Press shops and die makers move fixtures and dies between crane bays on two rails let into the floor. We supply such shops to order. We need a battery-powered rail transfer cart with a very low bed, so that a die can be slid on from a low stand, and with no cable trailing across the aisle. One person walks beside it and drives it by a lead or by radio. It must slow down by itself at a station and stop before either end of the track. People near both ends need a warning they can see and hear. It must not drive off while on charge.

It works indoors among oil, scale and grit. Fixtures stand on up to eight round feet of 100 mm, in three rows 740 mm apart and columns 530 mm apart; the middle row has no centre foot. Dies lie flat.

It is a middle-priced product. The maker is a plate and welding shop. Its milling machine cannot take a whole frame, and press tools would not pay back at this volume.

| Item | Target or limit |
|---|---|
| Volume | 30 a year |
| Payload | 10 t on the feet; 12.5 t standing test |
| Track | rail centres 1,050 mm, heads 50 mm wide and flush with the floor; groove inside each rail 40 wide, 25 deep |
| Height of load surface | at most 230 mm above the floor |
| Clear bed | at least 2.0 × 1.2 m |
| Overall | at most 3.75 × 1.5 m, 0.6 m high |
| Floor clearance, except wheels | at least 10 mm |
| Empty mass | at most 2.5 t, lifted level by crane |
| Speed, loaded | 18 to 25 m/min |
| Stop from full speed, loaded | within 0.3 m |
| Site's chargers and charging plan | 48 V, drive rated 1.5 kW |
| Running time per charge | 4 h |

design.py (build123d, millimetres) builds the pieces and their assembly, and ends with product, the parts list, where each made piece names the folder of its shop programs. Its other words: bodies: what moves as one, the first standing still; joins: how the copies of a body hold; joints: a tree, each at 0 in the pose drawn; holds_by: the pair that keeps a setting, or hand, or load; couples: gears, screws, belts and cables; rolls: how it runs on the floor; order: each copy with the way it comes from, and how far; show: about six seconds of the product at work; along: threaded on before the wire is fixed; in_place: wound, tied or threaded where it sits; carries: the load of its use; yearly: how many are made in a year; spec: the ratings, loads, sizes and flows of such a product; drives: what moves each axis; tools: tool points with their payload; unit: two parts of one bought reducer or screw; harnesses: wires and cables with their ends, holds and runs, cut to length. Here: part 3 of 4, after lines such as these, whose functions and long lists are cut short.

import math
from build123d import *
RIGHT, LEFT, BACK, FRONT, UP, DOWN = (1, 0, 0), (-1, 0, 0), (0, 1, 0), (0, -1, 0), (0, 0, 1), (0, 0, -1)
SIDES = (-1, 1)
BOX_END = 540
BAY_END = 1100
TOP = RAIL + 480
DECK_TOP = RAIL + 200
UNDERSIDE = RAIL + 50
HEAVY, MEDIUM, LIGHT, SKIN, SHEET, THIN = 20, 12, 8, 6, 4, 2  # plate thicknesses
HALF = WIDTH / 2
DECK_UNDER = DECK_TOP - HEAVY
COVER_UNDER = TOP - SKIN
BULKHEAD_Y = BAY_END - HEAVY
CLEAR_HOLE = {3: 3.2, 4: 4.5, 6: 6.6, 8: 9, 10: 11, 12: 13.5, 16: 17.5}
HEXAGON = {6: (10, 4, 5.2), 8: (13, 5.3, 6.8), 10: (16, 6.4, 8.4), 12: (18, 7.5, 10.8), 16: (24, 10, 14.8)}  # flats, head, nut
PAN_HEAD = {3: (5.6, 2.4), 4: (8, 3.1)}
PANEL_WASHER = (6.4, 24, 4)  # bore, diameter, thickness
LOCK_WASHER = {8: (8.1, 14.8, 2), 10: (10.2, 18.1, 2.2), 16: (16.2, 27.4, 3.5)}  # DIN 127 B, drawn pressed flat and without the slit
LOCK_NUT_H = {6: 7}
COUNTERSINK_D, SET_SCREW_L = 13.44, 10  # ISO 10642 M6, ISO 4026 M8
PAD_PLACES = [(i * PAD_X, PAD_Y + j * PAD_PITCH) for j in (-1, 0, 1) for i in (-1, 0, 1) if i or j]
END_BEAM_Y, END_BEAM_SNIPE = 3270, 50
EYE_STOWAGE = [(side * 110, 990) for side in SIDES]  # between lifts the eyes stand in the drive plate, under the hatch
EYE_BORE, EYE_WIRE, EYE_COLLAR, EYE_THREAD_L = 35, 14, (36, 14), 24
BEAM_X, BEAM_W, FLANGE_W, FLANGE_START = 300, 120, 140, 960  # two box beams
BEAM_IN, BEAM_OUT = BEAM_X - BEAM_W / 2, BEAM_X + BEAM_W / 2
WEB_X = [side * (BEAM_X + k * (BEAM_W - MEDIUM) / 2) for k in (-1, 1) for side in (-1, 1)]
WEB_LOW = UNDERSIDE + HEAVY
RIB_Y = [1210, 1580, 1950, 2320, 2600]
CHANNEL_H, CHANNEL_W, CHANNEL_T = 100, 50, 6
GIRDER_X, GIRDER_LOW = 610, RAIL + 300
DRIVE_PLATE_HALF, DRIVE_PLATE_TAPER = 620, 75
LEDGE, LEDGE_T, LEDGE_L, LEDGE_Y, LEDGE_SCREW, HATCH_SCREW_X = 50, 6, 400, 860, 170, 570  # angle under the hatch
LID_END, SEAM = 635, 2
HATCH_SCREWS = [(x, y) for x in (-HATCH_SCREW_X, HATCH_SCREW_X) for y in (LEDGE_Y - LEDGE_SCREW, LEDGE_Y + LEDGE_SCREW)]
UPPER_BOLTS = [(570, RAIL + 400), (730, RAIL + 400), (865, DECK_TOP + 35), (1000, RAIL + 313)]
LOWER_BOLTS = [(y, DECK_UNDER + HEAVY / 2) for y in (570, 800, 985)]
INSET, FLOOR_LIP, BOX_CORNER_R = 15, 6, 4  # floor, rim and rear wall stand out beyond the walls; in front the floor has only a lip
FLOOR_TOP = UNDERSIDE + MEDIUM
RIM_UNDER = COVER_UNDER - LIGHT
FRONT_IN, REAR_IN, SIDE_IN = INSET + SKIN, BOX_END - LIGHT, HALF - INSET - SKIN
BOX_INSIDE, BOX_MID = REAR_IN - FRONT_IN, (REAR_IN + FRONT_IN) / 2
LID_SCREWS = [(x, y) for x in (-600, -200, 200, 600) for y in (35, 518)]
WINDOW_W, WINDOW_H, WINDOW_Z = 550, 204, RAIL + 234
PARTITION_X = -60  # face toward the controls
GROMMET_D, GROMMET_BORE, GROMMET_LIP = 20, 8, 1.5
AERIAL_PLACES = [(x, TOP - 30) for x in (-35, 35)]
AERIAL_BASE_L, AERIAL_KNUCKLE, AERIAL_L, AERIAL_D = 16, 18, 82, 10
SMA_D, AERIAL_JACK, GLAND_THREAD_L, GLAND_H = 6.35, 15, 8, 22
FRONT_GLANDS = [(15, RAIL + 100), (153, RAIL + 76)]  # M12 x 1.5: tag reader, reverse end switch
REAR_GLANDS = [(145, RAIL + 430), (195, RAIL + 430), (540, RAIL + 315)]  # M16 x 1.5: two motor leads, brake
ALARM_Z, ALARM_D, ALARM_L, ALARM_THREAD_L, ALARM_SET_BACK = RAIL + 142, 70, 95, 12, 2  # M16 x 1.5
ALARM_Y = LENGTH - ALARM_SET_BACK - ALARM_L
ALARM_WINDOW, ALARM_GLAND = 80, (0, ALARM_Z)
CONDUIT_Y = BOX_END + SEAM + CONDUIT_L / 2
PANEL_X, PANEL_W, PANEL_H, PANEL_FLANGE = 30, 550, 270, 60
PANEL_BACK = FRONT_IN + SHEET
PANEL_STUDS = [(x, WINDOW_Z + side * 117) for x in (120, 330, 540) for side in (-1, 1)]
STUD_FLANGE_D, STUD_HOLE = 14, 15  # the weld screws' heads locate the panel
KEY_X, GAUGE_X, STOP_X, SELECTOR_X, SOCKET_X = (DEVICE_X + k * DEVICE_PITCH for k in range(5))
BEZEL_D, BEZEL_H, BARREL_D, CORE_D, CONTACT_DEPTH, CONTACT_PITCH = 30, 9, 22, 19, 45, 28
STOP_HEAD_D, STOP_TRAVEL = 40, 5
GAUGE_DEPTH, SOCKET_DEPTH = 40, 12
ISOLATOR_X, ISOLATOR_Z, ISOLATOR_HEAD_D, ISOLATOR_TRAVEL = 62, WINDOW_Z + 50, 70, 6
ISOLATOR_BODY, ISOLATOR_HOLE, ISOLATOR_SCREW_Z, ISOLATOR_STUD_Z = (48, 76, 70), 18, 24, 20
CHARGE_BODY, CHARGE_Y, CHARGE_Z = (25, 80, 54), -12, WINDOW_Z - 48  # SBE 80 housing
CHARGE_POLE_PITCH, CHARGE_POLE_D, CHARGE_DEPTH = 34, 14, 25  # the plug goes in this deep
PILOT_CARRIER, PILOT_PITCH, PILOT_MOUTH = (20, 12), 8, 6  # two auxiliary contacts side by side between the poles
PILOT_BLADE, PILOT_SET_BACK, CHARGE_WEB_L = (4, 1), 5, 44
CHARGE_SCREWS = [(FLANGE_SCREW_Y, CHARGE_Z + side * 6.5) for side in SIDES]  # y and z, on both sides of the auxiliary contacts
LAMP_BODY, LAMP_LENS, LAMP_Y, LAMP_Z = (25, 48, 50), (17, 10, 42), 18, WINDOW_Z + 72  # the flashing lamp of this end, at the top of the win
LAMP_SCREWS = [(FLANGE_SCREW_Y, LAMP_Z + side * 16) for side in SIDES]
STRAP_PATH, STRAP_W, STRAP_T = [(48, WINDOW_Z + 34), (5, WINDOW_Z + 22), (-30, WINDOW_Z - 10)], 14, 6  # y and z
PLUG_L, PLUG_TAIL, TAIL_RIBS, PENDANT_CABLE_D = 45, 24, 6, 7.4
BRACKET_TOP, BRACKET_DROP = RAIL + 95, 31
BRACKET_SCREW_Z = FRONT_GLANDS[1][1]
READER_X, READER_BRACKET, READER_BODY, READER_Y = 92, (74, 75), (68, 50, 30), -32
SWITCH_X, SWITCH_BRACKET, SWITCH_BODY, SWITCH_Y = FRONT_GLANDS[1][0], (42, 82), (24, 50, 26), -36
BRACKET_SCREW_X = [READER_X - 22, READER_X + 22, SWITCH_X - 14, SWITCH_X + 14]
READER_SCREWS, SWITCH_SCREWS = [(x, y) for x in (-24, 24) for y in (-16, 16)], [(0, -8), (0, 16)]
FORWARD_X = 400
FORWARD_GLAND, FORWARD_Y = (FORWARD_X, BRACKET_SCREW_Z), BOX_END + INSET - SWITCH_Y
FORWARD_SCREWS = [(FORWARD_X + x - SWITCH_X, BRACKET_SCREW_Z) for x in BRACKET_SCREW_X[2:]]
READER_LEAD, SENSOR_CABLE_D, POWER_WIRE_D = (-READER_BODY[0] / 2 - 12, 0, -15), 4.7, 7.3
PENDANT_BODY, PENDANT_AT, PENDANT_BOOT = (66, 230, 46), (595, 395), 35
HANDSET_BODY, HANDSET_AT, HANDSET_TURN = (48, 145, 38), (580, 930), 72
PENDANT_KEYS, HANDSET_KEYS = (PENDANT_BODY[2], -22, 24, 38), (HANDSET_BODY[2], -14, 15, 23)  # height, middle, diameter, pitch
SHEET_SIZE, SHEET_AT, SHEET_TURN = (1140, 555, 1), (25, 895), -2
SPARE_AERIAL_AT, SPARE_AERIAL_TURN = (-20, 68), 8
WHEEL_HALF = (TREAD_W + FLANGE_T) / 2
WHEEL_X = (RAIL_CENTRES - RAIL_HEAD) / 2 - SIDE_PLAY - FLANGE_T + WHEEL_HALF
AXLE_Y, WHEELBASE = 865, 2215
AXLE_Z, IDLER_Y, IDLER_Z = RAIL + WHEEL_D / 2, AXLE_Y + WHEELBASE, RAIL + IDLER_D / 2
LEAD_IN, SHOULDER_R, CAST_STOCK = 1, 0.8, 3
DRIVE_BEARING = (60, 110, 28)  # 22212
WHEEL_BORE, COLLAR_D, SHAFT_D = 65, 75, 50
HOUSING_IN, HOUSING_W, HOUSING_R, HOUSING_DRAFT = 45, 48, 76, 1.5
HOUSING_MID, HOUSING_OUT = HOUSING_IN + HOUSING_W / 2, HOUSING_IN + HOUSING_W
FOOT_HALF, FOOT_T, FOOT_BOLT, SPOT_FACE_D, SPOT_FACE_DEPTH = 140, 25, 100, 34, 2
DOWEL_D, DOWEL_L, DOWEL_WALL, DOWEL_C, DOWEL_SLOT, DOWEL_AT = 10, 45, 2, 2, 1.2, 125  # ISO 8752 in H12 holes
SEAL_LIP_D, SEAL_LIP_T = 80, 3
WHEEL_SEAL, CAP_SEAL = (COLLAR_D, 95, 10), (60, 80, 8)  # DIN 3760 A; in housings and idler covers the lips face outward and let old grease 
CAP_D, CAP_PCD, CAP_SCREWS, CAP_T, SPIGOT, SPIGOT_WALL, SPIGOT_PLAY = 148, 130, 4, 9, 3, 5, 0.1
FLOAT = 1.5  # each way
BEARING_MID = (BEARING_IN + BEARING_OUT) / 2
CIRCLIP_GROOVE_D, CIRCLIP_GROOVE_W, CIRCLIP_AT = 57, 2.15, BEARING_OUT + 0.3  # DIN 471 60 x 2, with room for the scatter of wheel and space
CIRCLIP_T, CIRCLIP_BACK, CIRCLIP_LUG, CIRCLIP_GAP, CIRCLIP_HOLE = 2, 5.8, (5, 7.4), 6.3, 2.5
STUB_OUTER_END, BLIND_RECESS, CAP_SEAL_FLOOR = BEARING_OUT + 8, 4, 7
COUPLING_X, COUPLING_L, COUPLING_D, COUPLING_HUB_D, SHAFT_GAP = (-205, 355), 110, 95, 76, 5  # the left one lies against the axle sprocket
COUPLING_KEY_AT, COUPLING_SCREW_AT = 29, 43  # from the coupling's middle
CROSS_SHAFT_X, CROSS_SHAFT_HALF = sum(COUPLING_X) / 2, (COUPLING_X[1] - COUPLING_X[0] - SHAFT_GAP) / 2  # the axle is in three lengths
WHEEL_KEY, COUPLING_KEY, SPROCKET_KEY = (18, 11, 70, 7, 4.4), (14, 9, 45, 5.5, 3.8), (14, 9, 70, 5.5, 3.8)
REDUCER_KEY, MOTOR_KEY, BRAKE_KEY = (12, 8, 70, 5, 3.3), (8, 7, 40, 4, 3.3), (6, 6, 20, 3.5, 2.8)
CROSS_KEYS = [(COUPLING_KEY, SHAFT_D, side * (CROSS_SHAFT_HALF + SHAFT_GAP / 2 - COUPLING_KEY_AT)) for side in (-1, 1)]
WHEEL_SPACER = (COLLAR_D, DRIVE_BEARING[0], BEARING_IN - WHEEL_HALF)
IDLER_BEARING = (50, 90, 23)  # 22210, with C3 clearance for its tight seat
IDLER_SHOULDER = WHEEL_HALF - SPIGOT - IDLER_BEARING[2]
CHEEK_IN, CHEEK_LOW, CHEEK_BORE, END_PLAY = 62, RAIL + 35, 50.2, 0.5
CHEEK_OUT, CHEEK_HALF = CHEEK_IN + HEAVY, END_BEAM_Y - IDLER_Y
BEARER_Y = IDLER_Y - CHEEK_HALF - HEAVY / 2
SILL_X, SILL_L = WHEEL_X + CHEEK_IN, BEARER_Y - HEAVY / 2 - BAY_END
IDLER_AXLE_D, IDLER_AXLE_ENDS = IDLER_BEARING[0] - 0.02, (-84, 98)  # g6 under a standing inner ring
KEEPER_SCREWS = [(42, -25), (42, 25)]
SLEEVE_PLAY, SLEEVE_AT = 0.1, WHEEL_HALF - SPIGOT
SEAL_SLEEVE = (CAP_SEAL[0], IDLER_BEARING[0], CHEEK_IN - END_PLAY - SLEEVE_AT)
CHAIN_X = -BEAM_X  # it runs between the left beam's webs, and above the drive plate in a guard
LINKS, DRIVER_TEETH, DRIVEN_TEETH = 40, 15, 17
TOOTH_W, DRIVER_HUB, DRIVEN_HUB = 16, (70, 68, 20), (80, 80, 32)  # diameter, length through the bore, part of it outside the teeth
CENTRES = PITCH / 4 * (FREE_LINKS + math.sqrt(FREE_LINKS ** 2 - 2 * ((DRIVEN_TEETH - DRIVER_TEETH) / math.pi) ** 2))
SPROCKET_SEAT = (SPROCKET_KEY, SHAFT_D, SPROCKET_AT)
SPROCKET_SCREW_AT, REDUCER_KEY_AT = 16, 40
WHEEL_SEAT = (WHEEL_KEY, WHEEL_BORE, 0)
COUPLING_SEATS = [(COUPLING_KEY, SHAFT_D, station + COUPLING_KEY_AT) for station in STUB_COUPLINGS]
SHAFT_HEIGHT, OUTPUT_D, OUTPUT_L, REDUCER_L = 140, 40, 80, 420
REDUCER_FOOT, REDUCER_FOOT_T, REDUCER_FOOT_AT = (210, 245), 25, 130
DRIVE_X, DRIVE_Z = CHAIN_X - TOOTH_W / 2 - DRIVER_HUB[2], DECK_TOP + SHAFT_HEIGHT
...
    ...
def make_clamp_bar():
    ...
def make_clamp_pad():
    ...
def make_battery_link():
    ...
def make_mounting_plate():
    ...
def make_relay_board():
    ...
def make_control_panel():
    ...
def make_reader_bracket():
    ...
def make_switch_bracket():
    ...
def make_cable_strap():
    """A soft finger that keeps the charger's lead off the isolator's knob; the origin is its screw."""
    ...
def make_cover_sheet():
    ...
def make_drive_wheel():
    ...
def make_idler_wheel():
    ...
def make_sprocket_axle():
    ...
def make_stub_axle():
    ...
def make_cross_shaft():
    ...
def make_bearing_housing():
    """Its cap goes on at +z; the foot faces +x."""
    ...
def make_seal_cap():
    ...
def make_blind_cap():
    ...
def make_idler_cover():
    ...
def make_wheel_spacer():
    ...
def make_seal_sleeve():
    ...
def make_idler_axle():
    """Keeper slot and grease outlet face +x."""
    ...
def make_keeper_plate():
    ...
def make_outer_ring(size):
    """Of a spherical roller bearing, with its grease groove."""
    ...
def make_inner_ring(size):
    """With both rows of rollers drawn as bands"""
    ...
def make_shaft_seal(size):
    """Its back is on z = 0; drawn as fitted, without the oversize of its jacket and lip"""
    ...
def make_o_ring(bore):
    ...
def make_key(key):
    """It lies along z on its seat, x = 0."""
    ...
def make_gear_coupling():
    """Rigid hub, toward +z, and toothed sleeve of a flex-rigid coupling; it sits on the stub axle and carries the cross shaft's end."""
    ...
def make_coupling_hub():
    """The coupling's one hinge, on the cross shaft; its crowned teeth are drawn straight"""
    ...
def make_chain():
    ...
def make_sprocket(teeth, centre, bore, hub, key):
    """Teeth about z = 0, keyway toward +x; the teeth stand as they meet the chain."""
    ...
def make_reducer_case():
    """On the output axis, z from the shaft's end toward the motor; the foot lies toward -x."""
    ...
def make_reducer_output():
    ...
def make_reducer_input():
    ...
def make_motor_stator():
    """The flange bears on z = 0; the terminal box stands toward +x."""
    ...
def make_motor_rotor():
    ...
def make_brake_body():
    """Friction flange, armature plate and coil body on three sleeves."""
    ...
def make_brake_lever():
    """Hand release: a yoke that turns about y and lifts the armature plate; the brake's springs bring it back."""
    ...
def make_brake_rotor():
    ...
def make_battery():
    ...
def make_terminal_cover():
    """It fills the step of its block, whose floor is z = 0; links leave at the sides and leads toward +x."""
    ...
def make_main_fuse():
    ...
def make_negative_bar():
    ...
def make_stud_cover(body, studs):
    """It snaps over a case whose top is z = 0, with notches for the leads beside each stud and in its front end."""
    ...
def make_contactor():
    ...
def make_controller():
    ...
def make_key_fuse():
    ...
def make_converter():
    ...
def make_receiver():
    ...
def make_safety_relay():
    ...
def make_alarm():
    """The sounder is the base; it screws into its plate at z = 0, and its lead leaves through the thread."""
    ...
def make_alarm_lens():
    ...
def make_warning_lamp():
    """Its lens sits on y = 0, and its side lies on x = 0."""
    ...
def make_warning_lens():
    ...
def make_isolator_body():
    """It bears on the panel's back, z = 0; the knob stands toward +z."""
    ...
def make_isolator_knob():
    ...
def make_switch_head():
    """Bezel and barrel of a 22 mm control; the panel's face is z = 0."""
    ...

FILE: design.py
def make_switch_contacts(blocks):
    """Ring nut, carrier and contact blocks, which screw onto the barrel from behind."""
    with BuildPart() as contacts:
        with Locations((0, 0, -SHEET)):
            Cylinder(14.3, 10, align=HIGH)
        with Locations((0, 0, -12)):
            Box(30, 34, 8, align=HIGH)
        with Locations((0, 0, -20)):
            with GridLocations(20, 0, blocks, 1):
                Box(9.8, 40, CONTACT_DEPTH - 20, align=HIGH)
        Cylinder(BARREL_D / 2, 17, align=HIGH, mode=Mode.SUBTRACT)
    return contacts.part


def make_stop_mushroom():
    with BuildPart() as head:
        revolve(half_section((0, 0), (CORE_D / 2, 0), (CORE_D / 2, 18), (STOP_HEAD_D / 2, 18, 1.5), (STOP_HEAD_D / 2, 33, 8), (0, 33)), Axis.Z)
    return head.part


def make_key_barrel():
    """Lock barrel with its key, and the spare key on the ring."""
    with BuildPart() as lock:
        revolve(half_section((0, -STOP_TRAVEL), (CORE_D / 2, -STOP_TRAVEL), (CORE_D / 2, BEZEL_H + 1, -0.6), (0, BEZEL_H + 1)), Axis.Z)
        with BuildSketch(Plane.YZ):
            with Locations((0, 16)):
                Rectangle(8, 14)
            with Locations((0, 30), (-32, 34)):
                RectangleRounded(22, 20, 7)
            with Locations((-54, 34)):
                Rectangle(26, 7)
            with Locations((-15, 34)):
                Circle(11)
                Circle(9, mode=Mode.SUBTRACT)
        extrude(amount=1, both=True)
    return lock.part


def make_selector_handle():
    with BuildPart() as handle:
        revolve(half_section((0, -STOP_TRAVEL), (CORE_D / 2, -STOP_TRAVEL), (CORE_D / 2, BEZEL_H + 1), (0, BEZEL_H + 1)), Axis.Z)
        with BuildSketch(Plane.XY.offset(BEZEL_H + 1)):
            RectangleRounded(7, 22, 3, rotation=45)
        extrude(amount=12, taper=3)
    return handle.part


def make_gauge():
    with BuildPart() as gauge:
        revolve(half_section((0, -GAUGE_DEPTH), (26, -GAUGE_DEPTH), (26, 0), (28.5, 0), (28.5, 6, 2), (24, 6), (23, 3), (0, 3)), Axis.Z)
        add(make_gauge_lamp(), mode=Mode.SUBTRACT)
    return gauge.part


def make_gauge_lamp():
    with BuildPart() as lamp:
        with Locations((7, 5)):
            Box(14, 8, 4, align=LOW)
            Box(20, 14, 3, align=HIGH)
    return lamp.part


def make_gauge_ring():
    with BuildPart() as ring:
        with BuildSketch():
            Circle(31)
            Circle(26, mode=Mode.SUBTRACT)
            with PolarLocations(32, 12):
                Circle(2.5, mode=Mode.SUBTRACT)
        extrude(amount=-10)
    return ring.part


def make_pendant_socket():
    """Its flange lies on the panel's back, z = 0."""
    with BuildPart() as socket:
        revolve(half_section((0, -SOCKET_DEPTH), (10, -SOCKET_DEPTH), (10, -2.5), (12, -2.5), (12, 0), (10, 0), (10, 13, -0.4), (8.5, 13), (8.5, 1), (0, 1)), Axis.Z)
    return socket.part


def make_socket_nut():
    with BuildPart() as nut:
        with BuildSketch():
            RegularPolygon(11.5, 6, major_radius=False)
            Circle(10, mode=Mode.SUBTRACT)
        extrude(amount=2)
    return nut.part


def make_pendant_plug():
    with BuildPart() as plug:
        revolve(half_section((0, 1), (8.35, 1), (8.35, 13), (10, 13), (10, 6.5), (11.75, 6.5), (11.75, 17, -0.5), (10.5, 17), (10.5, PLUG_L - 11), (7, PLUG_L - 8), (7, PLUG_L), (0, PLUG_L)), Axis.Z)
        with Locations((0, 0, PLUG_L - 3.5)):  # cable clamp
            Box(21, 5, 5)
            with GridLocations(17, 0, 2, 1):
                Cylinder(1.8, 8, rotation=(90, 0, 0))
        with Locations((0, 0, 11.5)):  # grip of the coupling ring
            with PolarLocations(12.1, 18):
                Cylinder(0.9, 8, mode=Mode.SUBTRACT)
        with Locations((0, 0, PLUG_L)):  # ribbed bend guard
            Cylinder(5, PLUG_TAIL, align=LOW)
        with Locations(*[(0, 0, PLUG_L + (k + 1) * PLUG_TAIL / TAIL_RIBS) for k in range(TAIL_RIBS)]):
            Cylinder(6.5, 2, align=HIGH)
    return plug.part


def make_charge_connector():
    """Its mouth is y = 0, and its side lies on x = 0."""
    thick, length, high = CHARGE_BODY
    with BuildPart() as housing:
        with BuildSketch(Plane.XZ):
            with Locations((-thick / 2, -high / 4), (-thick / 2, high / 4)):
                RectangleRounded(thick, high / 2, 9)
        extrude(amount=-length)
        with Locations((-thick / 2, length - CHARGE_WEB_L / 2)):
            Box(thick, CHARGE_WEB_L, high / 2)
        mouth = Plane((-thick / 2, 0, 0), RIGHT, BACK)
        with BuildSketch(mouth):
            Rectangle(*PILOT_CARRIER)
        extrude(amount=length)
        with BuildSketch(mouth):
            with GridLocations(0, CHARGE_POLE_PITCH, 1, 2):
                Circle(CHARGE_POLE_D / 2)
            with GridLocations(PILOT_PITCH, 0, 2, 1):
                Rectangle(PILOT_MOUTH, PILOT_MOUTH)
        extrude(amount=CHARGE_DEPTH, mode=Mode.SUBTRACT)
        with BuildSketch(mouth.offset(PILOT_SET_BACK)):  # the auxiliary blades, which a link in the charger's plug bridges
            with GridLocations(PILOT_PITCH, 0, 2, 1):
                Rectangle(*PILOT_BLADE)
        extrude(amount=CHARGE_DEPTH - PILOT_SET_BACK)
        with BuildSketch(Plane.YZ):
            with Locations(*[(y - CHARGE_Y, z - CHARGE_Z) for y, z in CHARGE_SCREWS]):
                Circle(CLEAR_HOLE[4] / 2)
        extrude(amount=-thick, mode=Mode.SUBTRACT)
    return housing.part


def sensor_case(body, screws):
    """It hangs under z = 0."""
    with BuildPart() as case:
        Box(*body, align=HIGH)
        fillet(case.edges().filter_by(Axis.Z), 4)
        chamfer(case.edges().group_by(Axis.Z)[0], 1.5)
        with Locations(*screws):
            Cylinder(4 / 2, 10, align=HIGH, mode=Mode.SUBTRACT)
    return case.part


def make_tag_reader():
    with BuildPart() as reader:
        add(sensor_case(READER_BODY, READER_SCREWS))
        with Locations(Pos(*READER_LEAD) * Rot(0, 90, 0)):
            Cylinder(6, 12, align=LOW)
    return reader.part


def make_end_switch():
    return sensor_case(SWITCH_BODY, SWITCH_SCREWS)


def make_aerial_base():
    """It screws into the wall at z = 0 and has an SMA jack at each end."""
    with BuildPart() as base:
        revolve(half_section((0, -AERIAL_JACK), (SMA_D / 2, -AERIAL_JACK), (SMA_D / 2, -7), (4, -7), (4, 0), (6, 0), (6, 4), (AERIAL_D / 2, 5), (AERIAL_D / 2, AERIAL_BASE_L),
                             (SMA_D / 2, AERIAL_BASE_L), (SMA_D / 2, AERIAL_BASE_L + 6), (0, AERIAL_BASE_L + 6)), Axis.Z)
    return base.part


def make_aerial():
    """Its nut stands on z = 0; the whip is folded toward +x."""
    with BuildPart() as aerial:
        Cylinder(AERIAL_D / 2, AERIAL_KNUCKLE + 6, align=LOW)
        fillet(aerial.edges().group_by(Axis.Z)[-1], 1.5)
        with Locations(Pos(0, 0, AERIAL_KNUCKLE) * Rot(0, 90, 0)):
            Cylinder(AERIAL_D / 2 - 1, AERIAL_L, align=LOW)
        with Locations(Pos(AERIAL_L, 0, AERIAL_KNUCKLE) * Rot(0, 90, 0)):
            Cylinder(AERIAL_D / 2, 8, align=HIGH)
        Cylinder(SMA_D / 2, 7, align=LOW, mode=Mode.SUBTRACT)
    return aerial.part


def make_aerial_cap():
    with BuildPart() as cap:
        revolve(half_section((SMA_D / 2, 0), (AERIAL_D / 2, 0), (AERIAL_D / 2, 9, 1), (0, 9), (0, 7), (SMA_D / 2, 7)), Axis.Z)
    return cap.part


def hand_case(body, keys):
    with BuildPart() as case:
        Box(*body, align=LOW)
        fillet(case.edges().filter_by(Axis.Z), 14)
        fillet(case.edges().group_by(Axis.Z)[0] + case.edges().group_by(Axis.Z)[-1], 6)
        add(make_hand_keys(*keys), mode=Mode.SUBTRACT)
    return case.part


def make_pendant():
    """Its cable leaves toward -y."""
    with BuildPart() as pendant:
        add(hand_case(PENDANT_BODY, PENDANT_KEYS))
        with Locations(Pos(0, -PENDANT_BODY[1] / 2, PENDANT_BODY[2] / 2) * Rot(90, 0, 0)):
            Cylinder(16 / 2, GLAND_THREAD_L + 2, align=HIGH, mode=Mode.SUBTRACT)
        with Locations((0, PENDANT_BODY[1] / 2 - 30, PENDANT_BODY[2])):  # stop button
            Cylinder(9, 8, align=LOW)
            with Locations((0, 0, 8)):
                Cone(16, 13, 8, align=LOW)
    return pendant.part


def make_pendant_boot():
    """Cable gland with a ribbed bend guard; it bears on the pendant at z = 0."""
    with BuildPart() as boot:
        revolve(half_section(*shank(16, GLAND_THREAD_L), (8, 0), (13, 0), (13, 8, 2), (10, 8), (6, PENDANT_BOOT), (0, PENDANT_BOOT)), Axis.Z)
        for k in range(5):
            with Locations((0, 0, PENDANT_BOOT - 5 * k)):
                Cylinder(7.5 + k, 2.5, align=HIGH)
    return boot.part


def make_handset():
    with BuildPart() as handset:
        add(hand_case(HANDSET_BODY, HANDSET_KEYS))
        with Locations((0, HANDSET_BODY[1] / 2 - 22, HANDSET_BODY[2])):  # stop button
            Cone(11, 9, 8, align=LOW)
        with Locations(Pos(0, HANDSET_BODY[1] / 2, HANDSET_BODY[2] / 2) * Rot(90, 0, 0)):
            Cylinder(6 / 2, 9, align=LOW, mode=Mode.SUBTRACT)
    return handset.part


def make_hand_keys(top, middle, d, pitch):
    """Start, forward, reverse and slow on one pad."""
    with BuildPart() as keys:
        with BuildSketch(Plane((0, middle, top - 3))):
            SlotCenterToCenter(3 * pitch, d + 4, rotation=90)
        extrude(amount=-2)
        with Locations((0, middle, top - 3)):
            with GridLocations(0, pitch, 1, 4):
                Cylinder(d / 2, 7, align=LOW)
        fillet(keys.edges().group_by(Axis.Z)[-1], 2)
    return keys.part


def make_handset_aerial():
    with BuildPart() as aerial:
        revolve(half_section((0, -7), (3, -7), (3, 0), (6, 0), (5, 48, 3), (0, 48)), Axis.Z)
    return aerial.part


def make_gland(d, flats, cable_d):
    """Drawn tightened on its cable; the hexagon bears on z = 0."""
    bore = cable_d / 2
    with BuildPart() as gland:
        revolve(half_section((bore, -GLAND_THREAD_L), (d / 2, -GLAND_THREAD_L, -0.7), (d / 2, 0), (flats / 2 - 0.5, 0), (flats / 2 - 0.5, GLAND_H, 3.5), (bore, GLAND_H)), Axis.Z)
        with BuildSketch(Plane.XY, Plane.XY.offset(8)):
            RegularPolygon(flats / 2, 6, major_radius=False)
            Circle(bore, mode=Mode.SUBTRACT)
        extrude(amount=6)
    return gland.part


def make_grommet():
    r, bore, lip = GROMMET_D / 2, GROMMET_BORE / 2, GROMMET_D / 2 + GROMMET_LIP
    with BuildPart() as grommet:
        revolve(half_section((bore, -SHEET - 2, 1), (lip, -SHEET - 2, 1), (lip, -SHEET), (r, -SHEET), (r, 0), (lip, 0), (lip, 2, 1), (bore, 2, 1)), Axis.Z)
    return grommet.part


def make_tie_base():
    """The bundle lies on it along x."""
    with BuildPart() as base:
        Box(TIE_BASE, TIE_BASE, 2, align=LOW)
        Box(12, 8, TIE_BASE_H, align=LOW)
        with Locations((0, 0, 2)):
            Box(6, 8, 2, align=LOW, mode=Mode.SUBTRACT)
    return base.part


# ---------------------------------------------------------------- bought: fasteners

def shank(d, length):
    return [(0, -length), (d / 2, -length, -min(0.12 * d, 0.6))]


def hexagon(flats, height):
    with BuildPart() as prism:
        corner = flats / math.sqrt(3) + 0.01
        revolve(half_section((0, 0), (flats / 2, 0), (corner, 0.06 * flats), (corner, height - 0.06 * flats), (flats / 2, height), (0, height)), Axis.Z)
        with BuildSketch():
            RegularPolygon(flats / 2 + 0.005, 6, major_radius=False)
        extrude(amount=height, mode=Mode.INTERSECT)
    return prism.part


def make_hex_bolt(d, length):
    with BuildPart() as bolt:
        add(hexagon(*HEXAGON[d][:2]))
        revolve(half_section(*shank(d, length), (d / 2, 0), (0, 0)), Axis.Z)
    return bolt.part


def make_nut(d):
    with BuildPart() as nut:
        add(hexagon(HEXAGON[d][0], HEXAGON[d][2]))
        Hole(d / 2)
    return nut.part


def make_lock_nut(d):
    flats, _, height = HEXAGON[d]
    with BuildPart() as nut:
        add(hexagon(flats, height))
        with Locations((0, 0, height)):
            Cone(0.47 * flats, 0.4 * flats, LOCK_NUT_H[d] - height, align=LOW)
        Hole(d / 2)
    return nut.part


def make_washer(bore, d, thickness):
    with BuildPart() as washer:
        Cylinder(d / 2, thickness, align=LOW)
        Hole(bore / 2)
    return washer.part


def make_cap_screw(d, length, head_d, key):
    with BuildPart() as screw:
        revolve(half_section(*shank(d, length), (d / 2, 0), (head_d / 2, 0), (head_d / 2, d, -0.5), (0, d)), Axis.Z)
        with BuildSketch(Plane.XY.offset(d)):
            RegularPolygon(key / 2, 6, major_radius=False)
        extrude(amount=-0.55 * d, mode=Mode.SUBTRACT)
    return screw.part


def make_cover_screw():
    with BuildPart() as screw:
        revolve(half_section(*shank(6, 12), (3, -3.72), (6.72, 0), (0, 0)), Axis.Z)
        with BuildSketch():
            RegularPolygon(2, 6, major_radius=False)
        extrude(amount=-2.6, mode=Mode.SUBTRACT)
    return screw.part


def make_pan_screw(d, length):
    head_d, head_h = PAN_HEAD[d]
    with BuildPart() as screw:
        revolve(half_section(*shank(d, length), (d / 2, 0), (head_d / 2, 0), (head_d / 2, head_h, head_h / 2), (0, head_h)), Axis.Z)
        with BuildSketch(Plane.XY.offset(head_h)):
            Rectangle(d, 0.2 * d)
            Rectangle(0.2 * d, d)
        extrude(amount=-0.6 * head_h, mode=Mode.SUBTRACT)
    return screw.part


def make_set_screw():
    with BuildPart() as screw:
        revolve(half_section(*shank(8, SET_SCREW_L), (4, 0), (0, 0)), Axis.Z)
        with BuildSketch():
            RegularPolygon(2, 6, major_radius=False)
        extrude(amount=-4, mode=Mode.SUBTRACT)
    return screw.part


def make_spring_pin():
    """Drawn driven home; its slot faces -y, in the line of the load."""
    with BuildPart() as pin:
        Cylinder(DOWEL_D / 2, DOWEL_L, align=HIGH)
        chamfer(pin.edges().filter_by(GeomType.CIRCLE), DOWEL_C, DOWEL_WALL / 2)
        Hole(DOWEL_D / 2 - DOWEL_WALL)
        with Locations((0, -DOWEL_D / 2)):
            Box(DOWEL_SLOT, DOWEL_D, DOWEL_L, align=HIGH, mode=Mode.SUBTRACT)
    return pin.part

def make_circlip():
    """Drawn sprung into its groove; it thins toward the lugs at -y."""
    inner, (lug_w, lug_h) = CIRCLIP_GROOVE_D / 2, CIRCLIP_LUG
    lug_x = (CIRCLIP_GAP + lug_w) / 2
    with BuildPart() as clip:
        with BuildSketch():
            with Locations((0, 0.2 * CIRCLIP_BACK)):
                Circle(inner + 0.8 * CIRCLIP_BACK)
            Rectangle(CIRCLIP_GAP + 2 * lug_w, 2 * inner, align=(Align.CENTER, Align.MAX))
            Circle(inner + lug_h, mode=Mode.INTERSECT)
            Circle(inner, mode=Mode.SUBTRACT)
            Rectangle(CIRCLIP_GAP, 2 * inner, align=(Align.CENTER, Align.MAX), mode=Mode.SUBTRACT)
            cut_circles(mirrored([(lug_x, -math.sqrt((inner + lug_h - CIRCLIP_HOLE) ** 2 - lug_x ** 2))]), CIRCLIP_HOLE)
        extrude(amount=CIRCLIP_T)
    return clip.part


def make_lifting_eye():
    """Its collar seats on z = 0. The ring turns about its captive screw to face the pull; both are drawn as one"""
    collar_d, collar_h = EYE_COLLAR
    with BuildPart() as eye:
        revolve(half_section(*shank(16, EYE_THREAD_L), (8, 0), (collar_d / 2, 0), (collar_d / 2, collar_h, -3), (0, collar_h)), Axis.Z)
        with Locations(Pos(0, 0, collar_h + EYE_BORE / 2 + 2) * Rot(90, 0, 0)):
            Torus((EYE_BORE + EYE_WIRE) / 2, EYE_WIRE / 2)
    return eye.part


def make_standoff(d, flats, height, stud):
    with BuildPart() as post:
        with BuildSketch():
            RegularPolygon(flats / 2, 6, major_radius=False)
        extrude(amount=height)
        Cylinder(d / 2, stud, align=HIGH)
        with Locations((0, 0, height)):
            Cylinder(d / 2, stud, align=HIGH, mode=Mode.SUBTRACT)
    return post.part


def make_weld_stud():
    with BuildPart() as stud:
        Cylinder(6 / 2, 16, align=LOW)
        Cylinder(STUD_FLANGE_D / 2, 2.2, align=LOW)
    return stud.part


def make_grease_nipple():
    with BuildPart() as nipple:
        revolve(half_section(*shank(10, 5.5), (5, 0), (3, 3), (2.45, 4.4), (2.45, 5.8), (3.25, 6.8), (3.25, 7.9), (1.6, 10.5), (0, 10.5)), Axis.Z)
        with BuildSketch():
            RegularPolygon(5.5, 6, major_radius=False)
        extrude(amount=3)
    return nipple.part


# ---------------------------------------------------------------- places

def aim(point, z_dir, x_dir=None):
    return Location(Plane(origin=point, x_dir=x_dir, z_dir=z_dir))


def across(x, y, z, side=1):
    """Upright across the track, growing toward the box end; side -1 turns it round."""
    return aim((x, y, z), (0, -side, 0), (side, 0, 0))


def along(x, y, z):
    """Upright along the track, growing toward +x."""
    return aim((x, y, z), RIGHT, BACK)


def each(piece, places, z=0):
    return [place * Pos(0, 0, z) * piece for place in places]


def pattern(places, points):
    return [place * Pos(*point) for place in places for point in points]


def level(points, z):
    return [Pos(x, y, z) for x, y in points]


def key_at(key, shaft_d, station):
    return shaft_d / 2 - key[3], 0, station


def on_key(key, shaft_d, station):
    return Pos(shaft_d / 2 - key[3] + key[1] + SET_SCREW_L, 0, station) * Rot(0, 90, 0)


wheelsets = [aim((side * WHEEL_X, AXLE_Y, AXLE_Z), (side, 0, 0), UP) for side in SIDES]
housings = [place * Rot(turn, 0, 0) for place in wheelsets for turn in (0, 180)]  # outer, then inner
blind_housings, sealed_housings = housings[::2], housings[1::2]
axle_bearings = [place * Pos(0, 0, BEARING_MID + shift) for place, shift in zip(housings, (0, FLOAT) * 2)]
axle_middle = aim((0, AXLE_Y, AXLE_Z), RIGHT, UP)
cross_shaft = axle_middle * Pos(0, 0, CROSS_SHAFT_X)
couplings = [axle_middle * Pos(0, 0, x) * Rot(turn, 0, 0) for x, turn in zip(COUPLING_X, (180, 0))]
coupling_keys = [place * Pos(*key_at(*seat)) for place, seat in zip([*wheelsets, cross_shaft, cross_shaft], COUPLING_SEATS + CROSS_KEYS)]
idlers = [aim((side * WHEEL_X, IDLER_Y, IDLER_Z), (side, 0, 0), BACK) for side in SIDES]
idler_faces = [place * Rot(turn, 0, 0) for place in idlers for turn in (0, 180)]
reducer = aim((DRIVE_X, DRIVE_Y, DRIVE_Z), RIGHT, UP)
motor = reducer * Pos(0, 0, REDUCER_L)
brake = motor * Pos(0, 0, MOTOR_L)
brake_lever = brake * Pos(0, 0, LEVER_AT)
driver, driven = reducer * Pos(0, 0, CHAIN_X - DRIVE_X), axle_middle * Pos(0, 0, CHAIN_X)
jacks = [aim((x, DRIVE_Y + REDUCER_FOOT[0] / 2, DECK_TOP + JACK_Z), BACK, RIGHT) for x in BOLT_ROW_X]
guard_bolts = [*[aim((CHAIN_X + side * (BEAM_W / 2 + THIN), y, PAN_BOLT_Z), (side, 0, 0)) for side in SIDES for y in PAN_BOLT_Y],
               *[aim((side * (x + SHEET), y, z), (side, 0, 0)) for side in SIDES
                 for x, places in ((GIRDER_X, UPPER_BOLTS), (DRIVE_PLATE_HALF, LOWER_BOLTS)) for y, z in places]]  # the pan's, then the side panels'
key_switch, gauge, stop, selector, socket = (across(x, FRONT_IN, WINDOW_Z) for x in (KEY_X, GAUGE_X, STOP_X, SELECTOR_X, SOCKET_X))
isolator = across(ISOLATOR_X, PANEL_BACK, ISOLATOR_Z)
panel_studs = [aim((x, FRONT_IN, z), BACK) for x, z in PANEL_STUDS]
aerials = [aim((x, INSET, z), FRONT, DOWN) for x, z in AERIAL_PLACES]
receiver = along(PARTITION_X, *RECEIVER_AT)
tag_reader = Pos(READER_X, READER_Y, BRACKET_TOP - SHEET)
end_switches = [Pos(SWITCH_X, SWITCH_Y, BRACKET_TOP - SHEET), Pos(FORWARD_X, FORWARD_Y, BRACKET_TOP - SHEET) * Rot(0, 0, 180)]
safety_relay, alarm = across(SAFETY_AT[0], REAR_IN, SAFETY_AT[1]), across(0, ALARM_Y, ALARM_Z, -1)
warning_lamp = Pos(PANEL_X, LAMP_Y, LAMP_Z)
sensor_glands = [*[aim((x, FRONT_IN, z), BACK) for x, z in FRONT_GLANDS], *[across(x, REAR_IN, z) for x, z in (FORWARD_GLAND, ALARM_GLAND)]]
batteries = level([(BATTERY_X, y) for y in BATTERY_Y], BATTERY_Z)
poles = [place * Pos(POLE_X, side * POLE_Y, POLE_Z) * Rot(0, 0, 30) for place in batteries for side in SIDES]
clamp_bolts = level([(BATTERY_X, BOX_MID + side * CLAMP_SCREW_Y) for side in SIDES], CLAMP_Z + MEDIUM)
main_fuse, negative_bar, contactor, controller, key_fuse, converter = level([FUSE_AT, BUS_AT, CONTACTOR_AT, CONTROLLER_AT, KEY_FUSE_AT, CONVERTER_AT], PLATE_TOP)
pendant = Pos(*PENDANT_AT, TOP)
handset = Pos(*HANDSET_AT, TOP + SHEET_SIZE[2]) * Rot(0, 0, HANDSET_TURN)
ties = {name: (host, *base) for host, bases in TIES.items() for name, base in bases.items()}
stations = [*RIB_Y, BEARER_Y]

if __name__ == "__main__":
    assembly = Compound(children=[
        Pos(0, BAY_END, DECK_UNDER) * make_deck_plate(),  # Deck plate-1
        *each(make_pad(), level(PAD_PLACES, DECK_TOP)),  # Pad
        *each(make_pad_centre(), level(PAD_PLACES, DECK_TOP)),  # Pad centre
        *each(make_beam_web(), [along(x, BOX_END, WEB_LOW) for x in WEB_X], -MEDIUM / 2),  # Beam web
        *each(make_beam_flange(), [Pos(side * BEAM_X, FLANGE_START, UNDERSIDE) for side in SIDES]),  # Beam flange
        *each(make_diaphragm(), [across(side * BEAM_X, y, WEB_LOW) for side in SIDES for y in stations], -MEDIUM / 2),  # Diaphragm
        *each(make_cross_channel(), [aim((0, y + CHANNEL_T / 2, DECK_UNDER - CHANNEL_H / 2), RIGHT, UP) for y in stations]),  # Cross channel
        *each(make_outrigger(), [across(side * BEAM_OUT, y, DECK_UNDER, side) for side in SIDES for y in RIB_Y], -MEDIUM / 2),  # Outrigger
        *each(make_wheel_bearer(), [across(side * BEAM_OUT, BEARER_Y, DECK_UNDER, side) for side in SIDES], -HEAVY / 2),  # Wheel bearer
        *each(make_side_sill(), [along(side * (SILL_X + HEAVY / 2), BAY_END, DECK_UNDER) for side in SIDES], -HEAVY / 2),  # Side sill
        *each(make_idler_cheek(), [along(side * (WHEEL_X + k * (CHEEK_IN + HEAVY / 2)), IDLER_Y, IDLER_Z) for side in SIDES for k in SIDES], -HEAVY / 2),  # Idler cheek
        across(0, END_BEAM_Y + HEAVY, UNDERSIDE) * make_end_beam(),  # End beam-1
        across(0, CONDUIT_Y, ALARM_Z) * make_conduit(),  # Conduit-1
        across(0, ALARM_Y, ALARM_Z) * make_alarm_plate(),  # Alarm plate-1
        across(0, BAY_END, DECK_UNDER) * make_bulkhead(),  # Bulkhead-1
        Pos(0, AXLE_Y, DECK_UNDER) * make_drive_plate(),  # Drive plate-1
        *each(make_step_gusset(), [along(x, BULKHEAD_Y, DECK_TOP) for x in WEB_X], -MEDIUM / 2),  # Step gusset
        *each(make_jack_block(), [across(x, JACK_Y + HEAVY, DECK_TOP) for x in BOLT_ROW_X]),  # Jack block
        *each(make_side_girder(), [along(side * (GIRDER_X - MEDIUM / 2), BOX_END, GIRDER_LOW) for side in SIDES], -MEDIUM / 2),  # Side girder
        *each(make_girder_flange(), [Pos(-HALF, LID_END, TOP) * Rot(0, 180, 0), Pos(HALF, LID_END, COVER_UNDER)]),  # Girder flange
        *each(make_hatch_ledge(), [aim((side * (GIRDER_X - MEDIUM), LEDGE_Y, COVER_UNDER), (0, -side, 0), (-side, 0, 0)) for side in SIDES]),  # Hatch ledge
        Pos(0, 0, UNDERSIDE) * make_box_floor(),  # Box floor-1
        across(0, BOX_END, 0) * make_rear_wall(),  # Rear wall-1
        across(0, FRONT_IN, 0) * make_front_wall(),  # Front wall-1
        *each(make_side_wall(), [along(side * (SIDE_IN + SKIN / 2), 0, 0) for side in SIDES], -SKIN / 2),  # Side wall
        along(PARTITION_X - SHEET, 0, 0) * make_partition(),  # Partition-1
        Pos(0, 0, RIM_UNDER) * make_box_rim(),  # Box rim-1
        Pos(PARTITION_X - SHEET / 2, BOX_MID, RIM_UNDER) * make_partition_cap(),  # Partition cap-1
        Pos(PARTITION_X - SHEET / 2, BOX_MID, RIM_UNDER + SHEET) * make_partition_gasket(),  # Partition gasket-1
        Pos(0, 0, COVER_UNDER) * make_lid(),  # Lid-1
        Pos(0, LID_END, COVER_UNDER) * make_hatch(),  # Hatch-1
        *each(make_cover_screw(), level(LID_SCREWS + HATCH_SCREWS, TOP)),  # Cover screw

        *each(make_idler_wheel(), idlers),  # Idler wheel
        *each(make_outer_ring(IDLER_BEARING), idler_faces, IDLER_SHOULDER + IDLER_BEARING[2] / 2),  # Idler bearing outer ring
        *each(make_inner_ring(IDLER_BEARING), idler_faces, IDLER_SHOULDER + IDLER_BEARING[2] / 2),  # Idler bearing inner ring
        *each(make_idler_cover(), idler_faces, WHEEL_HALF),  # Idler cover
        *each(make_shaft_seal(CAP_SEAL), idler_faces, WHEEL_HALF + CAP_SEAL_FLOOR - CAP_SEAL[2]),  # Idler seal
        *each(make_washer(*LOCK_WASHER[8]), pattern(idler_faces, COVER_HOLES), WHEEL_HALF + CAP_T),  # Idler cover washer
        *each(make_hex_bolt(8, 20), pattern(idler_faces, COVER_HOLES), WHEEL_HALF + CAP_T + LOCK_WASHER[8][2]),  # Idler cover screw
        *each(make_seal_sleeve(), idler_faces, SLEEVE_AT),  # Seal sleeve
        *each(make_o_ring(IDLER_BEARING[0]), idler_faces, SLEEVE_AT + SEAL_SLEEVE[2] / 2),  # Sleeve O-ring
        *each(make_idler_axle(), idlers),  # Idler axle
        *each(make_keeper_plate(), idlers, CHEEK_OUT),  # Keeper plate
        *each(make_washer(*LOCK_WASHER[10]), pattern(idlers, KEEPER_SCREWS), CHEEK_OUT + LIGHT),  # Keeper washer
        *each(make_hex_bolt(10, 25), pattern(idlers, KEEPER_SCREWS), CHEEK_OUT + LIGHT + LOCK_WASHER[10][2]),  # Keeper bolt

        wheelsets[0] * make_sprocket_axle(),  # Sprocket axle-1
        wheelsets[1] * make_stub_axle(),  # Stub axle-1
        *each(make_key(WHEEL_KEY), pattern(wheelsets, [key_at(*WHEEL_SEAT)])),  # Wheel key
        *each(make_drive_wheel(), wheelsets),  # Drive wheel
        *each(make_wheel_spacer(), wheelsets, WHEEL_HALF),  # Wheel spacer
        *each(make_o_ring(DRIVE_BEARING[0]), wheelsets, WHEEL_HALF + WHEEL_SPACER[2] / 2),  # Spacer O-ring
        *each(make_bearing_housing(), housings, HOUSING_MID),  # Bearing housing
        *each(make_shaft_seal(WHEEL_SEAL), [place * Pos(0, 0, HOUSING_IN + SEAL_LIP_T + WHEEL_SEAL[2]) * Rot(180, 0, 0) for place in housings]),  # Housing seal
        *each(make_outer_ring(DRIVE_BEARING), axle_bearings),  # Axle bearing outer ring
        *each(make_inner_ring(DRIVE_BEARING), axle_bearings),  # Axle bearing inner ring
        *each(make_circlip(), wheelsets, CIRCLIP_AT),  # Axle circlip
        *each(make_seal_cap(), sealed_housings, HOUSING_OUT),  # Seal cap
        *each(make_blind_cap(), blind_housings, HOUSING_OUT),  # Blind cap
        *each(make_shaft_seal(CAP_SEAL), [place * Pos(0, 0, HOUSING_OUT + CAP_SEAL_FLOOR) * Rot(180, 0, 0) for place in sealed_housings]),  # Cap seal
        *each(make_washer(*LOCK_WASHER[8]), pattern(housings, CAP_HOLES), HOUSING_OUT + CAP_T),  # Cap washer
        *each(make_hex_bolt(8, 20), pattern(housings, CAP_HOLES), HOUSING_OUT + CAP_T + LOCK_WASHER[8][2]),  # Cap bolt
        *each(make_grease_nipple(), [place * Pos(0, HOUSING_R, BEARING_MID) * Rot(-90, 0, 0) for place in housings]),  # Grease nipple
        *each(make_grease_nipple(), idlers, IDLER_AXLE_ENDS[1]),  # Grease nipple
        cross_shaft * make_cross_shaft(),  # Cross shaft-1
        *each(make_key(COUPLING_KEY), coupling_keys),  # Coupling key
        *each(make_gear_coupling(), couplings),  # Coupling
        *each(make_coupling_hub(), couplings),  # Coupling hub
        *each(make_set_screw(), [place * on_key(COUPLING_KEY, SHAFT_D, side * COUPLING_SCREW_AT) for place in couplings for side in SIDES]),  # Set screw
        *each(make_spring_pin(), level(HOUSING_DOWELS, DECK_TOP - LEAD_IN)),  # Housing dowel
        *each(make_washer(*LOCK_WASHER[16]), [aim((x, y, DECK_UNDER), DOWN) for x, y in HOUSING_BOLTS], FOOT_T),  # Housing washer
        *each(make_hex_bolt(16, 45), [aim((x, y, DECK_UNDER), DOWN) for x, y in HOUSING_BOLTS], FOOT_T + LOCK_WASHER[16][2]),  # Housing bolt

        reducer * make_reducer_case(),  # Reducer case-1
        reducer * make_reducer_output(),  # Reducer output-1
        reducer * make_reducer_input(),  # Reducer input-1
        motor * make_motor_stator(),  # Motor stator-1
        motor * make_motor_rotor(),  # Motor rotor-1
        motor * Pos(*key_at(*MOTOR_KEYS[0])) * make_key(MOTOR_KEY),  # Motor key-1
        *each(make_cap_screw(10, 25, 16, 8), pattern([motor], MOTOR_HOLES), MOTOR_FLANGE_T),  # Motor screw
        motor * Pos(*key_at(*MOTOR_KEYS[1])) * make_key(BRAKE_KEY),  # Brake key-1
        brake * make_brake_body(),  # Brake body-1
        brake * Pos(0, 0, BRAKE_FLANGE) * make_brake_rotor(),  # Brake rotor-1
        brake_lever * make_brake_lever(),  # Brake lever-1
        *each(make_cap_screw(6, 70, 10, 5), pattern([brake], BRAKE_HOLES), BRAKE_L),  # Brake screw
        *each(make_washer(*LOCK_WASHER[16]), level(REDUCER_BOLTS, DECK_TOP + REDUCER_FOOT_T)),  # Reducer washer
        *each(make_hex_bolt(16, 70), level(REDUCER_BOLTS, DECK_TOP + REDUCER_FOOT_T), LOCK_WASHER[16][2]),  # Reducer bolt
        *each(make_nut_bar(), level([(x, DRIVE_Y) for x in BOLT_ROW_X], DECK_UNDER - HEAVY)),  # Nut bar
        *each(make_hex_bolt(12, JACK_L), jacks, JACK_L),  # Jack screw
        *each(make_nut(12), [aim((x, JACK_Y + HEAVY, DECK_TOP + JACK_Z), BACK, RIGHT) for x in BOLT_ROW_X]),  # Jack nut
        reducer * Pos(*key_at(REDUCER_KEY, OUTPUT_D, REDUCER_KEY_AT)) * make_key(REDUCER_KEY),  # Reducer key-1
        driver * make_sprocket(DRIVER_TEETH, 0, OUTPUT_D, DRIVER_HUB, REDUCER_KEY),  # Drive sprocket-1
        wheelsets[0] * Pos(*key_at(*SPROCKET_SEAT)) * make_key(SPROCKET_KEY),  # Sprocket key-1
        driven * make_sprocket(DRIVEN_TEETH, CENTRES, SHAFT_D, DRIVEN_HUB, SPROCKET_KEY),  # Axle sprocket-1
        *each(make_set_screw(), [driven * on_key(SPROCKET_KEY, SHAFT_D, SPROCKET_SCREW_AT), driver * on_key(REDUCER_KEY, OUTPUT_D, SPROCKET_SCREW_AT)]),  # Set screw
        driver * Rot(0, 0, CHAIN_TURN) * make_chain(),  # Chain-1
        along(HOOD_BACK_X, HOOD_Y, DECK_TOP) * make_guard_back(),  # Guard back-1
        along(HOOD_X, HOOD_Y, DECK_TOP) * make_chain_guard(),  # Chain guard-1
        *each(make_washer(*LOCK_WASHER[8]), level(HOOD_SCREWS, DECK_TOP + THIN)),  # Guard washer
        *each(make_hex_bolt(8, 16), level(HOOD_SCREWS, DECK_TOP + THIN), LOCK_WASHER[8][2]),  # Guard bolt
        Pos(CHAIN_X, CHAIN_PAN_Y, CHAIN_PAN_UNDER) * make_chain_pan(),  # Chain pan-1
        *each(make_upper_panel(), [along(side * (GIRDER_X + SHEET / 2), 0, 0) for side in SIDES], -SHEET / 2),  # Upper panel
        *each(make_lower_panel(), [along(side * (DRIVE_PLATE_HALF + SHEET / 2), 0, 0) for side in SIDES], -SHEET / 2),  # Lower panel
        *each(make_washer(*LOCK_WASHER[8]), guard_bolts),  # Guard washer
        *each(make_hex_bolt(8, 16), guard_bolts, LOCK_WASHER[8][2]),  # Guard bolt
        *each(make_lifting_eye(), level(EYE_STOWAGE, DECK_TOP)),  # Lifting eye

        Pos(BATTERY_X, BOX_MID, FLOOR_TOP) * make_battery_tray(),  # Battery tray-1
        *each(make_clamp_lug(), [Pos(BATTERY_X, FRONT_IN, CLAMP_Z), Pos(BATTERY_X, REAR_IN, CLAMP_Z) * Rot(0, 0, 180)], -LIGHT),  # Clamp lug
        *each(make_battery(), batteries),  # Battery
        *each(make_battery_spacer(), [across(BATTERY_X + side * SPACER_X, y + BATTERY[1] / 2, BATTERY_Z, -1) for y in BATTERY_Y[:3] for side in SIDES]),  # Battery spacer
        Pos(BATTERY_X, BOX_MID, CLAMP_Z - CLAMP_PAD_T) * make_clamp_pad(),  # Clamp pad-1
        Pos(BATTERY_X, BOX_MID, CLAMP_Z) * make_clamp_bar(),  # Clamp bar-1
        *each(make_washer(*LOCK_WASHER[8]), clamp_bolts),  # Clamp washer
        *each(make_hex_bolt(8, 25), clamp_bolts, LOCK_WASHER[8][2]),  # Clamp bolt
        *each(make_battery_link(), pattern(batteries[:3], [(POLE_X, BATTERY_PITCH / 2)]), POLE_Z),  # Battery link
        *each(make_washer(*LOCK_WASHER[8]), poles, LINK_T),  # Pole washer
        *each(make_hex_bolt(8, 16), poles, LINK_T + LOCK_WASHER[8][2]),  # Pole bolt
        *each(make_terminal_cover(), pattern(batteries, [(POLE_X, 0)]), BATTERY[2] - BATTERY_STEP[1]),  # Terminal cover
        *each(make_grommet(), [along(PARTITION_X, y, z) for y, z in GROMMET_PLACES]),  # Grommet

        *each(make_weld_stud(), panel_studs),  # Panel stud
        Pos(PANEL_X, FRONT_IN, WINDOW_Z) * make_control_panel(),  # Control panel-1
        *each(make_washer(*PANEL_WASHER), panel_studs, SHEET),  # Panel washer
        *each(make_lock_nut(6), panel_studs, SHEET + PANEL_WASHER[2]),  # Panel nut
        isolator * make_isolator_body(),  # Isolator body-1
        isolator * make_isolator_knob(),  # Isolator knob-1
        *each(make_pan_screw(4, 10), pattern([isolator], [(0, side * ISOLATOR_SCREW_Z) for side in SIDES]), SHEET),  # Isolator screw
        key_switch * make_switch_head(),  # Key switch head-1
        key_switch * make_key_barrel(),  # Key switch lock-1
        key_switch * make_switch_contacts(1),  # Key switch contacts-1
        gauge * make_gauge(),  # Gauge-1
        gauge * make_gauge_lamp(),  # Gauge lamp-1
        gauge * Pos(0, 0, -SHEET) * make_gauge_ring(),  # Gauge ring-1
        stop * make_switch_head(),  # Stop button body-1
        stop * make_stop_mushroom(),  # Stop button head-1
        stop * make_switch_contacts(2),  # Stop button contacts-1
        selector * make_switch_head(),  # Selector head-1
        selector * make_selector_handle(),  # Selector handle-1
        selector * make_switch_contacts(2),  # Selector contacts-1
        socket * Pos(0, 0, -SHEET) * make_pendant_socket(),  # Pendant socket-1
        socket * make_socket_nut(),  # Socket nut-1
        socket * Pos(0, 0, -SHEET) * make_pendant_plug(),  # Pendant plug-1
        Pos(PANEL_X, CHARGE_Y, CHARGE_Z) * make_charge_connector(),  # Charge connector-1
        *each(make_pan_screw(4, 30), [aim((PANEL_X, y, z), LEFT) for y, z in CHARGE_SCREWS], CHARGE_BODY[0]),  # Connector screw
        warning_lamp * make_warning_lamp(),  # Warning lamp-1
        warning_lamp * make_warning_lens(),  # Warning lens-1
        *each(make_pan_screw(4, 30), [aim((PANEL_X, y, z), LEFT) for y, z in LAMP_SCREWS], LAMP_BODY[0]),  # Lamp screw
        along(PANEL_X - STRAP_T, *STRAP_PATH[0]) * make_cable_strap(),  # Cable strap-1
        aim((PANEL_X - STRAP_T, *STRAP_PATH[0]), LEFT) * make_pan_screw(4, 10),  # Strap screw-1

        *each(make_standoff(6, 10, PLATE_LIFT, 10), level(PLATE_POSTS, FLOOR_TOP)),  # Plate standoff
        Pos(0, 0, PLATE_TOP - SHEET) * make_mounting_plate(),  # Mounting plate-1
        *each(make_cap_screw(6, 12, 10, 5), level(PLATE_POSTS, PLATE_TOP)),  # Plate screw
        main_fuse * make_main_fuse(),  # Main fuse-1
        negative_bar * make_negative_bar(),  # Negative bar-1
        main_fuse * Pos(0, 0, FUSE_BODY[2]) * make_stud_cover(FUSE_BODY, FUSE_STUDS),  # Fuse cover-1
        negative_bar * Pos(0, 0, BUS_BODY[2]) * make_stud_cover(BUS_BODY, BUS_STUDS),  # Bar cover-1

        contactor * make_contactor(),  # Contactor-1
        controller * make_controller(),  # Controller-1
        key_fuse * make_key_fuse(),  # Key fuse-1
        converter * make_converter(),  # Converter-1
        *each(make_pan_screw(4, 8), level(MODULE_SCREWS, PLATE_TOP + EAR_T)),  # Module screw
        *each(make_standoff(3, 5.5, BOARD_LIFT, 6), level(BOARD_POSTS, PLATE_TOP)),  # Board standoff
        Pos(*BOARD_AT, PLATE_TOP + BOARD_LIFT) * make_relay_board(),  # Relay board-1
        *each(make_pan_screw(3, 6), level(BOARD_POSTS, PLATE_TOP + BOARD_LIFT + BOARD_T)),  # Board screw
        *each(make_tie_base(), [aim(*base) for _, *base in ties.values()]),  # Tie base
        receiver * make_receiver(),  # Receiver-1
        *each(make_pan_screw(4, 8), pattern([receiver], RECEIVER_HOLES), EAR_T),  # Receiver screw
        safety_relay * make_safety_relay(),  # Safety relay-1
        *each(make_pan_screw(4, 10), pattern([safety_relay], SAFETY_HOLES), EAR_T),  # Relay screw
        alarm * make_alarm(),  # Alarm-1
        alarm * make_alarm_lens(),  # Alarm lens-1
        *each(make_aerial_base(), aerials),  # Aerial base
        aerials[0] * Pos(0, 0, AERIAL_BASE_L) * make_aerial_cap(),  # Aerial cap-1
        aerials[1] * Pos(0, 0, AERIAL_BASE_L) * make_aerial(),  # Aerial-1
        Pos(*SPARE_AERIAL_AT, TOP + AERIAL_D / 2) * Rot(0, 0, SPARE_AERIAL_TURN) * aim((0, 0, 0), BACK, LEFT) * make_aerial(),  # Aerial-2
        *each(make_gland(16, 19, POWER_WIRE_D), [aim((x, BOX_END, z), BACK) for x, z in REAR_GLANDS]),  # Motor gland
        *each(make_gland(12, 15, SENSOR_CABLE_D), sensor_glands),  # Sensor gland
        aim((READER_X, INSET, BRACKET_TOP), RIGHT, FRONT) * make_reader_bracket(),  # Reader bracket-1
        aim((SWITCH_X, INSET, BRACKET_TOP), RIGHT, FRONT) * make_switch_bracket(),  # Switch bracket-1
        aim((FORWARD_X, BOX_END, BRACKET_TOP), LEFT, BACK) * make_switch_bracket(),  # Switch bracket-2
        *each(make_pan_screw(4, 10), [across(x, INSET, BRACKET_SCREW_Z) for x in BRACKET_SCREW_X], SHEET),  # Bracket screw
        *each(make_pan_screw(4, 10), [across(x, BOX_END, z, -1) for x, z in FORWARD_SCREWS], SHEET),  # Bracket screw
        tag_reader * make_tag_reader(),  # Tag reader-1
        *each(make_end_switch(), end_switches),  # End switch
        *each(make_pan_screw(4, 10), pattern([tag_reader], READER_SCREWS) + pattern(end_switches, SWITCH_SCREWS), SHEET),  # Sensor screw

        Pos(*SHEET_AT, TOP) * Rot(0, 0, SHEET_TURN) * make_cover_sheet(),  # Cover sheet-1
        pendant * make_pendant(),  # Pendant-1
        pendant * make_hand_keys(*PENDANT_KEYS),  # Pendant keys-1
        pendant * aim((0, -PENDANT_BODY[1] / 2, PENDANT_BODY[2] / 2), FRONT) * make_pendant_boot(),  # Pendant boot-1
        handset * make_handset(),  # Handset-1
        handset * make_hand_keys(*HANDSET_KEYS),  # Handset keys-1
        handset * aim((0, HANDSET_BODY[1] / 2, HANDSET_BODY[2] / 2), BACK) * make_handset_aerial(),  # Handset aerial-1
    ])


# ---------------------------------------------------------------- wiring

def spot(place, *point):
    return (place * Pos(*point)).position


def end(on, by, at, out, **more):
    return {"on": on, "by": by, "at": at, "out": out, **more}


def header(ref):
    return {"board": "Relay board-1", "ref": ref, "keyed": "coding pins", "fitted_in_place": True}


def ring(on, at, out, d=8, row=UP):
    return end(on, f"ring M{d}", at, out, row=row, fitted_in_place=True)


STUDS = {"Main fuse-1": (main_fuse, FUSE_BODY, FUSE_STUDS, 8), "Negative bar-1": (negative_bar, BUS_BODY, BUS_STUDS, 8),
         "Contactor-1": (contactor, CONTACTOR_BODY, CONTACTOR_STUDS, 8), "Controller-1": (controller, CONTROLLER_BODY, CONTROLLER_STUDS, 6),
         "Key fuse-1": (key_fuse, KEY_FUSE_BODY, KEY_FUSE_STUDS, 6)}


def stud(on, number, out, layer=0):
    place, body, studs, d = STUDS[on]
    return ring(on, spot(place, *studs[number], body[2] + STUD_SEAT + layer * LUG_T), out, d)


def isolator_stud(side, out):
    return ring("Isolator body-1", spot(isolator, 0, side * ISOLATOR_STUD_Z, -ISOLATOR_BODY[2] - STUD_SEAT), out, row=BACK)


def charge_contact(side, **more):
    """The wire is crimped into a contact that latches in the housing; side 0 is the auxiliary pair."""
    return end("Charge connector-1", "lead", (PANEL_X - CHARGE_BODY[0] / 2, CHARGE_Y + CHARGE_BODY[1], CHARGE_Z + side * CHARGE_POLE_PITCH / 2), BACK, **more)


def contacts(on, place, *blocks):
    pins = [spot(place, x, side * CONTACT_PITCH / 2, -CONTACT_DEPTH) for x in blocks for side in SIDES]
    return end(on, "ferrule", spot(place, 0, 0, -CONTACT_DEPTH), BACK, pins={str(k): pin for k, pin in enumerate(pins, 1)})


def tied(d, *names):
    return {name: {"tie": f"Tie base-{k}", "at": Vector(at) + Vector(face) * (TIE_BASE_H + d / 2 + 0.2), "along": way}
            for k, (name, (_, at, face, way)) in enumerate(ties.items(), 1) if name in names}


def rear_gland(k):
    x, z = REAR_GLANDS[k - 1]
    return {"by": f"Motor gland-{k}", "at": (x, BOX_END + GLAND_H / 2, z), "along": BACK}


def sensor_gland(k):
    place = sensor_glands[k - 1]
    return {"by": f"Sensor gland-{k}", "at": spot(place, 0, 0, GLAND_H / 2), "along": Plane(place).z_dir}


def switch_lead(k, out):
    return end(f"End switch-{k}", "lead", spot(end_switches[k - 1], 0, SWITCH_BODY[1] / 2, BRACKET_SCREW_Z - BRACKET_TOP + SHEET), out)


def dressed(*via, **more):
    return {"via": via, "dressed": True, **more}


def harness(name, ends, holds, *runs, after=f"Tie base-{len(ties)}", **conductors):
    return {"name": name, "after": after, "ends": ends, "holds": holds, "runs": runs, **conductors}


def power_lead(name, net, colour, a, b, holds, *via, amps=38, **more):
    return harness(name, {"a": a, "b": b}, holds, dressed("a", *via, "b"), wires=[[net, "a.1", "b.1", f"16 mm2 flex {colour}", amps]], **more)


def cable(kind, d, start, finish, nets, amps):
    colours = ["white", "brown", "green", "yellow", "grey", "pink", "blue", "red", "black", "violet", "grey-pink"]  # DIN 47100
    return {"kind": kind, "d": d, "from": start, "to": finish, "cores": [[net, str(k), str(k), colours[k - 1], amps] for k, net in enumerate(nets, 1)]}


def pin_to_pin(finish, nets, wire, amps):
    return [[net, f"board.{k}", f"{finish}.{k}", wire, amps] for k, net in enumerate(nets, 1)]


def motor_terminal(side):
    return end("Motor stator-1", "lead", spot(motor, MOTOR_LEAD_RISE, side * MOTOR_LEAD_Y, TERMINAL_BOX_AT - TERMINAL_BOX[2] / 2 - MOTOR_GLAND_L), LEFT)


def aerial_lead(k, jack, *via):
    ends = {"a": end("Receiver-1", "SMA", spot(receiver, *jack), FRONT), "b": end(f"Aerial base-{k}", "SMA", spot(aerials[k - 1], 0, 0, -AERIAL_JACK), BACK)}
    return harness(f"Aerial lead {k}", ends, {}, ["a", *via, "b"], cables=[{"kind": "coax RG316", "d": 2.5, "from": "a", "to": "b"}])
